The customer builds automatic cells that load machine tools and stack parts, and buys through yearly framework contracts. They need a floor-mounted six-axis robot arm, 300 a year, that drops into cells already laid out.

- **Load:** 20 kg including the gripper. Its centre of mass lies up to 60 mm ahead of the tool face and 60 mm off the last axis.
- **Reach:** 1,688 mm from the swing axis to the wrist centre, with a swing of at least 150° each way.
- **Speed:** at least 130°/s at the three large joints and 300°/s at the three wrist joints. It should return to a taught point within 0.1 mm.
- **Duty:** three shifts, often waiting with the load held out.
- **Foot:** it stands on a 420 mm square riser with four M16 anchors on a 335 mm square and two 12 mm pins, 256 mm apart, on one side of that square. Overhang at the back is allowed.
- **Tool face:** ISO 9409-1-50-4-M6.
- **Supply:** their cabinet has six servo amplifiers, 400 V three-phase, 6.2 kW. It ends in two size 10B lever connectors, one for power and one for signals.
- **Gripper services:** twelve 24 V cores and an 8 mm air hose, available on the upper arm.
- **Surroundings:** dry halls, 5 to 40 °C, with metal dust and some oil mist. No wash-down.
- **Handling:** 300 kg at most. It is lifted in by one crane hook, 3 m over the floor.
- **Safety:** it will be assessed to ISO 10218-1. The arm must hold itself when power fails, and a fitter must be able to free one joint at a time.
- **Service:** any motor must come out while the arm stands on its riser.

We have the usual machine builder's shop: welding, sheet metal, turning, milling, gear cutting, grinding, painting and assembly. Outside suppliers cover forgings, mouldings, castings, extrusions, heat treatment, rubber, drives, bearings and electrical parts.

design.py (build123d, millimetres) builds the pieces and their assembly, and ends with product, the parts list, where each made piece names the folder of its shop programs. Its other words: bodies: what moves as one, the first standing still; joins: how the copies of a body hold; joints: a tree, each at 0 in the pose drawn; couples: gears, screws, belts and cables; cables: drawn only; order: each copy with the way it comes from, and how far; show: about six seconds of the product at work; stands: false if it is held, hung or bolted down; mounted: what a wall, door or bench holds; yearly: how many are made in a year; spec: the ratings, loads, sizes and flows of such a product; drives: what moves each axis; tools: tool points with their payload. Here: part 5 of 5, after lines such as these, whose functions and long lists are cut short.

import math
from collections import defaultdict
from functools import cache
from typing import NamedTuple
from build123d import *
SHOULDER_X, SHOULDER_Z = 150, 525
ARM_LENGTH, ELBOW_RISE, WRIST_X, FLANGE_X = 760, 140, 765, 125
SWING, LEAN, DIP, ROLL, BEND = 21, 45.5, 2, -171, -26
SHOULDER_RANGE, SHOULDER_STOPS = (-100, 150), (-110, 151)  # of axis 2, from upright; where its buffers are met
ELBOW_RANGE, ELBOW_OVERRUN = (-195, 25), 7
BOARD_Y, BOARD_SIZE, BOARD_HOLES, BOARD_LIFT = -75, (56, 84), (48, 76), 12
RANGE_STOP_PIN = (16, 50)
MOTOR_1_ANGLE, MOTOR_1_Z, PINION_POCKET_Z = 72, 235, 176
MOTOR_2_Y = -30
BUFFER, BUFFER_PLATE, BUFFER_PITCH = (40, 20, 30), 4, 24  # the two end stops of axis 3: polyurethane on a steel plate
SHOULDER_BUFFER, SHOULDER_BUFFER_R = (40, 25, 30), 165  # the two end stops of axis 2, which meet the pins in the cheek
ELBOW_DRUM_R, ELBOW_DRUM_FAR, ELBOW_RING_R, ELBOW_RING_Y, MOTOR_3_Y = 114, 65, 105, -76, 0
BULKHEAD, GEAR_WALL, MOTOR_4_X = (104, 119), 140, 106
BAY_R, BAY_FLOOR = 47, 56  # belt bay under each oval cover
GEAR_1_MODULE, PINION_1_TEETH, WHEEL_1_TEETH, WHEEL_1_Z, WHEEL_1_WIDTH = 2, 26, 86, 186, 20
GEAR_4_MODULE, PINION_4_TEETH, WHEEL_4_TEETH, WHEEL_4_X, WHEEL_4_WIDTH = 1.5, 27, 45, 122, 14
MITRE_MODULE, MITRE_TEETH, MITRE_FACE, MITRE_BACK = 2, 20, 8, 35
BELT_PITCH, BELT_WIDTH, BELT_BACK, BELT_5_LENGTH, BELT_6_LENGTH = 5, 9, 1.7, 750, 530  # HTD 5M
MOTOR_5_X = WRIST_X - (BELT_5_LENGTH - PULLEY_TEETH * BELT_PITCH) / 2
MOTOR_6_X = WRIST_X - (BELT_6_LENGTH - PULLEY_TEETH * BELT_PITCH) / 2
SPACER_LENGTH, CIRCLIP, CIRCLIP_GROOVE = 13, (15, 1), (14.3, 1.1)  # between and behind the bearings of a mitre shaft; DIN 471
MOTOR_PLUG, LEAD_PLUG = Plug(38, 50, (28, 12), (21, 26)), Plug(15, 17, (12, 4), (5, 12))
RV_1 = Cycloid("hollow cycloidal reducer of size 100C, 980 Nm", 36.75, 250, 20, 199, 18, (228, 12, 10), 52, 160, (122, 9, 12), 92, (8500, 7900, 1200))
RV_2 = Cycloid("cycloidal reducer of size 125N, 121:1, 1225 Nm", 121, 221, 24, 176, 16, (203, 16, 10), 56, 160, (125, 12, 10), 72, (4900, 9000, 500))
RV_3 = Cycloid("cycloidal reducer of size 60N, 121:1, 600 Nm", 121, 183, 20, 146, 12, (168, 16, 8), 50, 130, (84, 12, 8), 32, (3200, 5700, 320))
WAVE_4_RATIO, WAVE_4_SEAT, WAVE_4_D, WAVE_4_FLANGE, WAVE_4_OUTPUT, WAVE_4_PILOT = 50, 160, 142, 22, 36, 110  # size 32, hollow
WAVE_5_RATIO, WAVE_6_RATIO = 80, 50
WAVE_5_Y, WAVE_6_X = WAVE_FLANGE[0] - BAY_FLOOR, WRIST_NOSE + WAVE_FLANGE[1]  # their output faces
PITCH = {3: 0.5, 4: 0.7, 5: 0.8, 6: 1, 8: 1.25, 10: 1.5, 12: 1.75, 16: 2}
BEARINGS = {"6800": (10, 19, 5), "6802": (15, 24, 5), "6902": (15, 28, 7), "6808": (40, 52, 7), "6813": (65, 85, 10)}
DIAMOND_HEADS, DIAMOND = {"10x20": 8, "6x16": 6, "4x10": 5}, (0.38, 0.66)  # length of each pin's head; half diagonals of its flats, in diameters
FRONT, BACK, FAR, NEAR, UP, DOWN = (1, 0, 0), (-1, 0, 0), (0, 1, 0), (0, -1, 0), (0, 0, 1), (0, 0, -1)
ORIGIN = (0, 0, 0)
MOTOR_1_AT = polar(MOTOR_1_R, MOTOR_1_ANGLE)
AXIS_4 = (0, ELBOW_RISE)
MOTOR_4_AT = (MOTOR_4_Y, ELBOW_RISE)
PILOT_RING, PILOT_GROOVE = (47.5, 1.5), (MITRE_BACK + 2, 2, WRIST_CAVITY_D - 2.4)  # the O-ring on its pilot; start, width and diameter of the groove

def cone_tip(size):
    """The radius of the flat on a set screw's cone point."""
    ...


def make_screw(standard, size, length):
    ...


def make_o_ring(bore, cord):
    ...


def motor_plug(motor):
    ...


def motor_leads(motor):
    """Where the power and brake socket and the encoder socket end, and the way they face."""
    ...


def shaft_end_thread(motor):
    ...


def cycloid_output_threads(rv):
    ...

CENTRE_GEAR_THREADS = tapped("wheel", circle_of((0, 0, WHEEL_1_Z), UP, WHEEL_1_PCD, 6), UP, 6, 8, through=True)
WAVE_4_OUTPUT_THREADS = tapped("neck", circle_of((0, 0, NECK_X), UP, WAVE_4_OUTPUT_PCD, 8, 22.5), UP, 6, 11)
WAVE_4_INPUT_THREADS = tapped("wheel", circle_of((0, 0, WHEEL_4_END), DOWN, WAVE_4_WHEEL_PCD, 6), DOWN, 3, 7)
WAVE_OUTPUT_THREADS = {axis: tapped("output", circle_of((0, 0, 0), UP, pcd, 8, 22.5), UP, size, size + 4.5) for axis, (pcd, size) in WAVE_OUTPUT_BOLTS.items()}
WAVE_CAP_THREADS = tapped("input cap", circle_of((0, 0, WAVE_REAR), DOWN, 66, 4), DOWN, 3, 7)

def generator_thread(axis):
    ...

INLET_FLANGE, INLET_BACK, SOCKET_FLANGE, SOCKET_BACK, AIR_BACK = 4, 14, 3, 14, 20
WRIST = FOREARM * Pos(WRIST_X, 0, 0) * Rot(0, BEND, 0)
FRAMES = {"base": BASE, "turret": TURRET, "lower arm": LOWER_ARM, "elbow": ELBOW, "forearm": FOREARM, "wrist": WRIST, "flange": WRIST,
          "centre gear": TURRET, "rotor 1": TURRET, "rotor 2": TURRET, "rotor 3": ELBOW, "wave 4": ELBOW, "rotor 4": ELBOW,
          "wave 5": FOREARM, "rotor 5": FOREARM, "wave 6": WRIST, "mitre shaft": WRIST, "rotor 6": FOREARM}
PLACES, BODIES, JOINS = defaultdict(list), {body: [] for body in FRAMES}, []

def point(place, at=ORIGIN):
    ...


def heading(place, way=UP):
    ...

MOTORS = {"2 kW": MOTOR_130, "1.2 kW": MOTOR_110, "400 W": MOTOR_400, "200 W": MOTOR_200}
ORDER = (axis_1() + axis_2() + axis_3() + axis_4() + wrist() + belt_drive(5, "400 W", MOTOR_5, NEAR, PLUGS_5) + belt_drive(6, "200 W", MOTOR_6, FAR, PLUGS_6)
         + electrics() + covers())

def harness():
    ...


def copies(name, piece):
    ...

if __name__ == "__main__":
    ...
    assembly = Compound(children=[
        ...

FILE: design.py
        *copies("O-ring 30x2", make_o_ring(30, 2)),  # O-ring 30x2
        *copies("O-ring 47.5x1.5", make_o_ring(*PILOT_RING)),  # O-ring 47.5x1.5
        *copies("O-ring 53x1.5", make_o_ring(53, 1.5)),  # O-ring 53x1.5
        *copies("O-ring 70x2", make_o_ring(70, 2)),  # O-ring 70x2
        *copies("O-ring 90x2", make_o_ring(90, 2)),  # O-ring 90x2
        *copies("O-ring 100x2", make_o_ring(100, 2)),  # O-ring 100x2
        *copies("O-ring 115x2", make_o_ring(115, 2)),  # O-ring 115x2
        *copies("O-ring 152x2", make_o_ring(152, 2)),  # O-ring 152x2
        *copies("O-ring 182x2", make_o_ring(182, 2)),  # O-ring 182x2
        *copies("O-ring 205x2", make_o_ring(205, 2)),  # O-ring 205x2
        *copies("Countersunk screw M3x10", make_screw("ISO10642", 3, 10)),  # Countersunk screw M3x10
        *copies("Screw M3x8", make_screw("ISO4762", 3, 8)),  # Screw M3x8
        *copies("Screw M3x16", make_screw("ISO4762", 3, 16)),  # Screw M3x16
        *copies("Screw M4x8", make_screw("ISO4762", 4, 8)),  # Screw M4x8
        *copies("Screw M4x12", make_screw("ISO4762", 4, 12)),  # Screw M4x12
        *copies("Screw M4x16", make_screw("ISO4762", 4, 16)),  # Screw M4x16
        *copies("Screw M4x20", make_screw("ISO4762", 4, 20)),  # Screw M4x20
        *copies("Screw M5x14", make_screw("ISO4762", 5, 14)),  # Screw M5x14
        *copies("Screw M5x25", make_screw("ISO4762", 5, 25)),  # Screw M5x25
        *copies("Screw M5x40", make_screw("ISO4762", 5, 40)),  # Screw M5x40
        *copies("Screw M5x55", make_screw("ISO4762", 5, 55)),  # Screw M5x55
        *copies("Screw M6x16", make_screw("ISO4762", 6, 16)),  # Screw M6x16
        *copies("Screw M6x20", make_screw("ISO4762", 6, 20)),  # Screw M6x20
        *copies("Screw M6x45", make_screw("ISO4762", 6, 45)),  # Screw M6x45
        *copies("Screw M6x55", make_screw("ISO4762", 6, 55)),  # Screw M6x55
        *copies("Screw M8x25", make_screw("ISO4762", 8, 25)),  # Screw M8x25
        *copies("Screw M8x30", make_screw("ISO4762", 8, 30)),  # Screw M8x30
        *copies("Screw M8x35", make_screw("ISO4762", 8, 35)),  # Screw M8x35
        *copies("Screw M10x35", make_screw("ISO4762", 10, 35)),  # Screw M10x35
        *copies("Screw M10x40", make_screw("ISO4762", 10, 40)),  # Screw M10x40
        *copies("Screw M12x40", make_screw("ISO4762", 12, 40)),  # Screw M12x40
        *copies("Set screw M3x4", make_screw("ISO4026", 3, 4)),  # Set screw M3x4
        *copies("Set screw M4x5", make_screw("ISO4026", 4, 5)),  # Set screw M4x5
        *copies("Set screw M4x6", make_screw("ISO4026", 4, 6)),  # Set screw M4x6
        *copies("Set screw M6x6", make_screw("ISO4026", 6, 6)),  # Set screw M6x6
        *copies("Set screw M6x10", make_screw("ISO4026", 6, 10)),  # Set screw M6x10
        *copies("Set screw M6x20", make_screw("ISO4026", 6, 20)),  # Set screw M6x20
        *copies("Set screw M8x10", make_screw("ISO4026", 8, 10)),  # Set screw M8x10
        *copies("Set screw M10x12", make_screw("ISO4026", 10, 12)),  # Set screw M10x12
        *copies("Set screw M16x16", make_screw("ISO4026", 16, 16)),  # Set screw M16x16
        *copies("Cone screw M4x6", make_screw("ISO4027", 4, 6)),  # Cone screw M4x6
        *copies("Cone screw M6x16", make_screw("ISO4027", 6, 16)),  # Cone screw M6x16
    ])

PAINT, STEEL, ALUMINIUM, GEAR_STEEL, SHEET = "#c8c8cc paint", "steel", "aluminium", "case-hardening steel 16MnCr5", "mild steel S235"
MADE = [
    ("cast iron", PAINT, ["Pedestal"]),
    ("ductile iron", PAINT, ["Turret", "Lower arm"]),
    ("aluminium A356", PAINT, ["Elbow housing", "Forearm", "Wrist body", "Hatch cover", "Shoulder cover", "Beam cover", "Elbow cover", "Rear cap", "Oval cover", "Battery box"]),
    (SHEET, PAINT, ["Conduit bow", "Connector plate", "Outlet plate", "Stop cover", "Port cover", "Battery lid"]),
    (SHEET, "zinc steel", ["Motor plate"]),
    ("steel C45", STEEL, ["Column tube", "Elbow tube", "Stop pin", "Cartridge", "Bearing spacer"]),
    ("alloy steel 42CrMo4", STEEL, ["Mitre shaft", "Input shaft", "Tool flange"]),
    (GEAR_STEEL, STEEL, ["Column pinion", "Column wheel", "Roll pinion", "Roll wheel"]),
    ("aluminium 6061-T6", ALUMINIUM, ["Guard ring", "Tine cap", "Input cap", "Pulley", "Zero mark"]),
    ("rubber NBR", "black rubber", ["Connector gasket", "Outlet gasket", "Port gasket", "Cap gasket", "Cord grip"]),
    ("acetal (POM)", "black plastic", ["Harness clamp", "Column clamp", "Lead bracket", "Column liner", "Elbow liner"]),
    ("FR4", "green plastic", ["Board"]),
    ("foam", "black rubber", ["Oval gasket"]),
    ("stainless steel 304", STEEL, ["Shim"])]


def bought(name, grams, *holes, material="steel", finish=STEEL, threads=()):
    threads = [*threads, *[thread for group in holes for thread in group.threads()]]
    return {"bought": name, "material": material, "finish": finish, "grams": grams} | ({"threads": threads} if threads else {})


def plug_thread(plug, at, way, male):
    d, length = plug.thread
    return [{"male": male, "d": d, "pitch": 1, "from": list(at), "to": list(Vector(at) - Vector(way) * length)}]


def pieces():
    table = {name: {"folder": name.lower().replace(" ", "_"), "material": material, "finish": finish} for material, finish, names in MADE for name in names}
    standards = {"Screw": "ISO4762", "Set screw": "ISO4026", "Countersunk screw": "ISO10642", "Dowel": "ISO2338", "O-ring": "ORING"}
    for name in PLACES:
        kind, _, size = name.rpartition(" ")
        if kind == "Dowel" and size in DIAMOND_HEADS:
            d, length = map(int, size.split("x"))
            table[name] = bought(f"diamond dowel pin {size}, hardened and ground, shank m6, head g6 and {DIAMOND_HEADS[size]} long", round(d * d * length / 200, 1))
        elif kind in standards:
            table[name] = {"bought": f"{standards[kind]} {size}"}
        elif kind == "Cone screw":
            d, length = map(int, size[1:].split("x"))
            table[name] = bought(f"cone-point set screw ISO 4027 {size}", round(d * d * length / 220, 1), finish="blackened steel",
                                 threads=[{"male": True, "d": d, "pitch": PITCH[d], "from": [0, 0, 0], "to": [0, 0, d / 2 - cone_tip(d) - length]}])
        elif kind == "Key":
            table[name] = bought(f"parallel key DIN 6885 A {size}", round(math.prod(map(int, size.split("x"))) / 135))
    for power, sizes in MOTORS.items():
        sockets = [plug_thread(motor_plug(sizes), *lead, True) for lead in motor_leads(sizes)]
        stator, rotor, brake, encoder = sizes.grams
        table |= {f"Motor {power} stator": bought(sizes.rating, stator, finish="dark grey paint"),
                  f"Motor {power} rotor": bought(sizes.rating, rotor, shaft_end_thread(sizes)),
                  f"Motor {power} brake": bought(sizes.rating, brake, finish="dark grey paint", threads=sockets[0]),
                  f"Motor {power} encoder": bought(sizes.rating, encoder, material="aluminium", finish=PAINT, threads=sockets[1])}
    for axis, rv in enumerate((RV_1, RV_2, RV_3), 1):
        case, carrier, gear = rv.grams
        name = f"{rv.rating}, drilled to order: " + ", ".join(f"{part} {count} x M{size} on {pcd}" for part, (pcd, count, size) in (("case", rv.case_bolts), ("output", rv.output_bolts)))
        table |= {f"Reducer {axis} case": bought(name, case), f"Reducer {axis} carrier": bought(name, carrier, cycloid_output_threads(rv))}
        table |= {f"Reducer {axis} input gear": bought(name, gear)} if axis > 1 else {"Reducer 1 centre gear": bought(name, gear, CENTRE_GEAR_THREADS)}
    hollow = f"hollow strain wave reducer size 32, {WAVE_4_RATIO}:1, 76 Nm"
    table |= {"Reducer 4 case": bought(hollow, 1900), "Reducer 4 output": bought(hollow, 1500, WAVE_4_OUTPUT_THREADS), "Reducer 4 input": bought(hollow, 750, WAVE_4_INPUT_THREADS)}
    for axis, rating in ((5, f"{WAVE_5_RATIO}:1, 44 Nm"), (6, f"{WAVE_6_RATIO}:1, 33 Nm, with Oldham hub")):
        name = f"strain wave reducer size 20, {rating}"
        table |= {f"Reducer {axis} case": bought(name, 620, *[WAVE_CAP_THREADS] * (axis == 5), finish=PAINT), f"Reducer {axis} output": bought(name, 210, WAVE_OUTPUT_THREADS[axis]),
                  f"Reducer {axis} wave generator": bought(name, 150, generator_thread(axis))}
    for number, grams in (("6800", None), ("6802", None), ("6902", None), ("6808", 17), ("6813", 62)):
        size = "x".join(map(str, BEARINGS[number])) + ", sealed on both sides (2RS)" * (number == "6808")
        table |= {f"Bearing {number} {ring} ring": bought(f"ball bearing {number} {size}", grams) if grams else {"bought": f"BEARING {number}"} for ring in ("inner", "outer")}
    rubber, plastic = {"material": "rubber NBR", "finish": "black rubber"}, {"material": "PA6", "finish": "black plastic"}
    return table | {
        "Mitre gear": bought(f"hardened and ground Zerol mitre gear module {MITRE_MODULE}, {MITRE_TEETH} teeth, one of a matched pair", 85),
        "Belt 5": bought(f"timing belt HTD {BELT_5_LENGTH}-5M-{BELT_WIDTH}", 28, **rubber),
        "Belt 6": bought(f"timing belt HTD {BELT_6_LENGTH}-5M-{BELT_WIDTH}", 20, **rubber),
        "Column seal": bought("radial shaft seal NBR 55x72x7", 18, **rubber),
        "Elbow seal": bought("radial shaft seal NBR 28x35x4", 3, **rubber),
        "Input seal": bought("radial shaft seal FKM 15x22x4", 2, **rubber | {"material": "rubber FKM"}),
        "Mitre seal": bought("radial shaft seal FKM 15x28x5", 4, **rubber | {"material": "rubber FKM"}),
        "Circlip": bought("circlip DIN 471 {}x{}".format(*CIRCLIP), 0.7, material="spring steel", finish="blackened steel") | {"flexible": True},
        "Elbow buffer": bought("stop buffer {} x {} x {}, polyurethane 95 Shore A bonded to a steel plate".format(*BUFFER), 45, **rubber | {"material": "TPU"}),
        "Shoulder buffer": bought("stop buffer {} x {} x {}, polyurethane 95 Shore A bonded to a steel plate".format(*SHOULDER_BUFFER), 56, **rubber | {"material": "TPU"}),
        "Shoulder stop pin": bought("dowel pin ISO 8734 {} m6 x {}, hardened and ground".format(*RANGE_STOP_PIN), 78),
        "Grommet": bought("cable grommet 12 x 4", 2, **rubber),
        "Conduit bush": bought("split end grommet for 38 mm conduit, four cables", 15, **rubber),
        "Clamp grommet": bought("split cable grommet 31 x 31, four cables", 13, **rubber),
        "Column grommet": bought("split cable grommet 47 x 47, eight cables", 35, **rubber),
        "Neck grommet": bought("split cable grommet 46 mm, four cables", 28, **rubber),
        "Lead grommet": bought("split cable grommet 25 mm, four cables", 7, **rubber),
        "Earth terminal": bought("angled ring terminal M4 for 2.5 mm2, with captive toothed washer", 2, material="copper"),
        "Motor plug": bought("keyed right-angle motor plug M28, 630 V 30 A", 110, material="zinc", finish=PAINT, threads=plug_thread(MOTOR_PLUG, ORIGIN, UP, False)),
        "Lead plug": bought("keyed right-angle motor plug M12, 630 V 8 A", 12, material="zinc", threads=plug_thread(LEAD_PLUG, ORIGIN, UP, False)),
        "Inlet": bought("keyed heavy-duty bulkhead connector size 10B with two levers, modular insert, 690 V, 6 x 40 A and 20 x 10 A", 240, material="aluminium", finish=PAINT),
        "Signal inlet": bought("keyed heavy-duty bulkhead connector size 10B with two levers, 42 poles, 50 V 10 A", 220, material="aluminium", finish=PAINT),
        "User socket": bought("keyed 12-pole flange socket, 24 V 3 A", 35, material="zinc"),
        "Air union": bought("bulkhead push-in union for 8 mm air hose", 35, material="brass",
                            threads=[{"male": True, "d": 16, "pitch": 1.5, "from": [0, 0, 0], "to": [0, 0, -AIR_BACK]}]),
        "Air union nut": {"bought": "ISO4035 M16x1.5"},
        "Plug block": bought("keyed modular connector block, 630 V 20 A", 90, **plastic),
        "Battery": bought("encoder battery pack, lithium 3.6 V 7.2 Ah, fused, with keyed socket", 95, **plastic),
        "Standoff": {"bought": f"STANDOFF M3x{BOARD_LIFT}"}}


def hinge(name, parent, child, at, axis, turns=None):
    """at and axis: in the frame of the parent; turns: the range."""
    joint = {"name": name, "type": "hinge", "on": parent, "moves": child, "at": point(FRAMES[parent], at), "axis": heading(FRAMES[parent], axis)}
    return joint | ({"range": list(turns)} if turns else {})


def rotor(name, parent, at, axis):
    return hinge(name, parent, name, at, axis)


def drive(axis, power, copy, rated, peak, speed):
    return {"joint": f"axis {axis}", "by": [f"Motor {power} {part}-{copy}" for part in ("stator", "rotor")], "rated": rated, "peak": peak, "speed": speed, "brake": True}


def reducer(follows, axis, ratio, part, output):
    return {"follows": follows, "drive": f"axis {axis}", "ratio": ratio, "between": [f"Reducer {axis} {part}-1", f"Reducer {axis} {output}-1"], "unit": True}


WRIST_CENTRE, TOOL_POINT = (WRIST_X, 0, 0), (FLANGE_X, 0, 0)

product = {
    "name": "Six-axis industrial robot, 20 kg",
    "yearly": 300,
    "pieces": pieces(),
    "bodies": BODIES,
    "joins": JOINS,
    "joints": [
        hinge("axis 1", "base", "turret", ORIGIN, UP, (-170 - SWING, 170 - SWING)),
        # The controller narrows axes 2 and 3 by each other, so that the wrist keeps off the floor and the pedestal; each has its widest range here
        hinge("axis 2", "turret", "lower arm", (SHOULDER_X, 0, SHOULDER_Z), FAR, [LEAN + limit for limit in SHOULDER_RANGE]),
        hinge("axis 3", "lower arm", "elbow", (0, 0, ARM_LENGTH), FAR, ELBOW_RANGE),
        hinge("axis 4", "elbow", "forearm", (0, *AXIS_4), FRONT, (-200 - ROLL, 200 - ROLL)),
        hinge("axis 5", "forearm", "wrist", WRIST_CENTRE, FAR, (-135 - BEND, 135 - BEND)),
        hinge("axis 6", "wrist", "flange", TOOL_POINT, FRONT, (-360, 360)),
        rotor("centre gear", "turret", (0, 0, WHEEL_1_Z), UP),
        rotor("rotor 1", "turret", (*MOTOR_1_AT, MOTOR_1_Z), UP),
        rotor("rotor 2", "turret", (SHOULDER_X, MOTOR_2_Y, SHOULDER_Z), FAR),
        rotor("rotor 3", "elbow", (0, MOTOR_3_Y, 0), FAR),
        rotor("wave 4", "elbow", (WHEEL_4_X, *AXIS_4), FRONT),
        rotor("rotor 4", "elbow", (MOTOR_4_X, *MOTOR_4_AT), FRONT),
        rotor("wave 5", "forearm", (WRIST_X, WAVE_5_Y, 0), FAR),
        rotor("rotor 5", "forearm", (MOTOR_5_X, -BAY_FLOOR, 0), FAR),
        rotor("wave 6", "wrist", (MITRE_BACK, 0, 0), FRONT),
        rotor("mitre shaft", "wrist", (0, MITRE_BACK, 0), FAR),
        rotor("rotor 6", "forearm", (MOTOR_6_X, BAY_FLOOR, 0), FAR)],
    "couples": [
        reducer("centre gear", 1, -RV_1.ratio, "centre gear", "carrier"),
        {"follows": "rotor 1", "drive": "centre gear", "ratio": -WHEEL_1_TEETH / PINION_1_TEETH, "between": ["Column pinion-1", "Column wheel-1"]},
        reducer("rotor 2", 2, RV_2.ratio, "input gear", "carrier"),
        reducer("rotor 3", 3, -RV_3.ratio, "input gear", "carrier"),
        reducer("wave 4", 4, WAVE_4_RATIO + 1, "input", "output"),
        {"follows": "rotor 4", "drive": "wave 4", "ratio": -WHEEL_4_TEETH / PINION_4_TEETH, "between": ["Roll pinion-1", "Roll wheel-1"]},
        reducer("wave 5", 5, -WAVE_5_RATIO, "wave generator", "output"),
        {"follows": "rotor 5", "drive": "wave 5", "between": ["Pulley-3", "Pulley-1"], "belt": "Belt 5-1"},
        reducer("wave 6", 6, -WAVE_6_RATIO, "wave generator", "output"),
        {"follows": "mitre shaft", "drive": "wave 6", "ratio": -1, "between": ["Mitre gear-2", "Mitre gear-1"]},
        {"follows": "rotor 6", "drive": "mitre shaft", "between": ["Pulley-4", "Pulley-2"], "belt": "Belt 6-1"}],
    "drives": [drive(1, "2 kW", 1, 980, 2450, 148), drive(2, "2 kW", 2, 1225, 3060, 148), drive(3, "1.2 kW", 1, 580, 1500, 148),
               drive(4, "400 W", 1, 74, 216, 350), drive(5, "400 W", 2, 44, 96, 375), drive(6, "200 W", 1, 22, 66, 600) | {"with": "axis 5"}],
    "tools": [{"on": "Tool flange-1", "at": point(WRIST, TOOL_POINT), "payload_kg": 20}],

    # The arm works behind a fence, whose door is in the stop circuit.
    # The six servo amplifiers, the 24 V supply and the stop circuit stand in the controller's cabinet; its stop button cuts the
    # amplifiers and the 24 V, so that all brakes fall in. Its two cables end at the inlets.
    # Motor power, from each amplifier (560 V link) through the power inlet, with the protective earth:
    #   motors 1 and 2: 400 V, 8.4 A, 21 A peak, on the 40 A contacts, each by a cable of 11 mm (4 x 1.5 + 2 x 0.5 mm2). They give their rated
    #   torque to 1,500 rpm for ever, and 3,000 rpm (148 degrees a second, 272 V induced) for the length of a move
    #   motor 3: 400 V, 3.5 A, 10 A peak; motors 4 and 5: 400 V, 1.5 A, 5.3 A peak; motor 6: 400 V, 1.5 A, 5.2 A peak;
    #   these four share the trunk of 15 mm (13 x 0.75 + 8 x 0.34 mm2) to the plug block, and have a lead each from there.
    #   All six motors are wound and insulated for that link; their plugs are rated 630 V, and their cables 600/1000 V
    # Earth: from the power inlet by a wire of 2.5 mm2 to the connector plate, which bears on the pedestal's bare iron, and by a core
    #   of each power cable to its motor's frame. The cabinet has the breakers of the supply and of each amplifier
    # Brakes: 24 V from the stop circuit through the power inlet and the loom of 8 mm to six fuses on the board, and back along that loom to
    #   the brake pairs of the power cables (0.9 A for brakes 1 and 2, 0.75 A for brake 3, 0.3 A for brakes 4 to 6). Each brake has its own return
    #   to its amplifier, which switches it and watches its current. Without drive power, a release unit with one hold-to-run button for each
    #   axis is plugged onto the power inlet
    # Encoders: 5 V, 0.6 A, and a serial pair each, from the amplifiers through the signal inlet: motors 1 and 2 by cables of 7 mm,
    #   motors 3 to 6 by the trunk of 10 mm, the plug block and a lead each
    # Encoder back-up: 3.6 V, under 1 mA, from the battery through the board and the loom of 5 mm to the encoder cables. The battery's lead
    #   has two plugs, each behind a low-drop diode on the board, so that a fresh battery goes on before the old one comes off
    # For the user's tool: twelve cores, 24 V, 3 A, and an air hose, 7 bar, from the connector plate to the outlet plate
    # All cables that pass a joint are torsion cables with polyurethane jackets: for 360 degrees a metre in the column and the trunk,
    #   and thin robot cable for 720 degrees a metre in the four leads of motors 5 and 6
    "cables": harness(),
    "order": ORDER,
    "show": [
        {"move": {"axis 1": -60, "axis 2": 75, "axis 3": -45, "axis 4": 171, "axis 5": 84, "axis 6": 0}, "seconds": 1.6},
        {"move": {"axis 1": -60, "axis 2": 50, "axis 3": -50, "axis 4": 171, "axis 5": 110, "axis 6": 90}, "seconds": 0.8},
        {"move": {"axis 1": 70, "axis 2": 85, "axis 3": -60, "axis 4": 230, "axis 5": 85, "axis 6": -270}, "seconds": 1.7},
        {"move": {"axis 1": 0, "axis 2": 0, "axis 3": 0, "axis 4": 0, "axis 5": 0, "axis 6": 0}, "seconds": 1.9}],
    "stands": False,
    "mounted": ["Pedestal-1"],
    "spec": {"grams": 260000, "volts": 400, "watts": 6200, "mates": [["Tool flange-1", "PCD 50"]]},
}
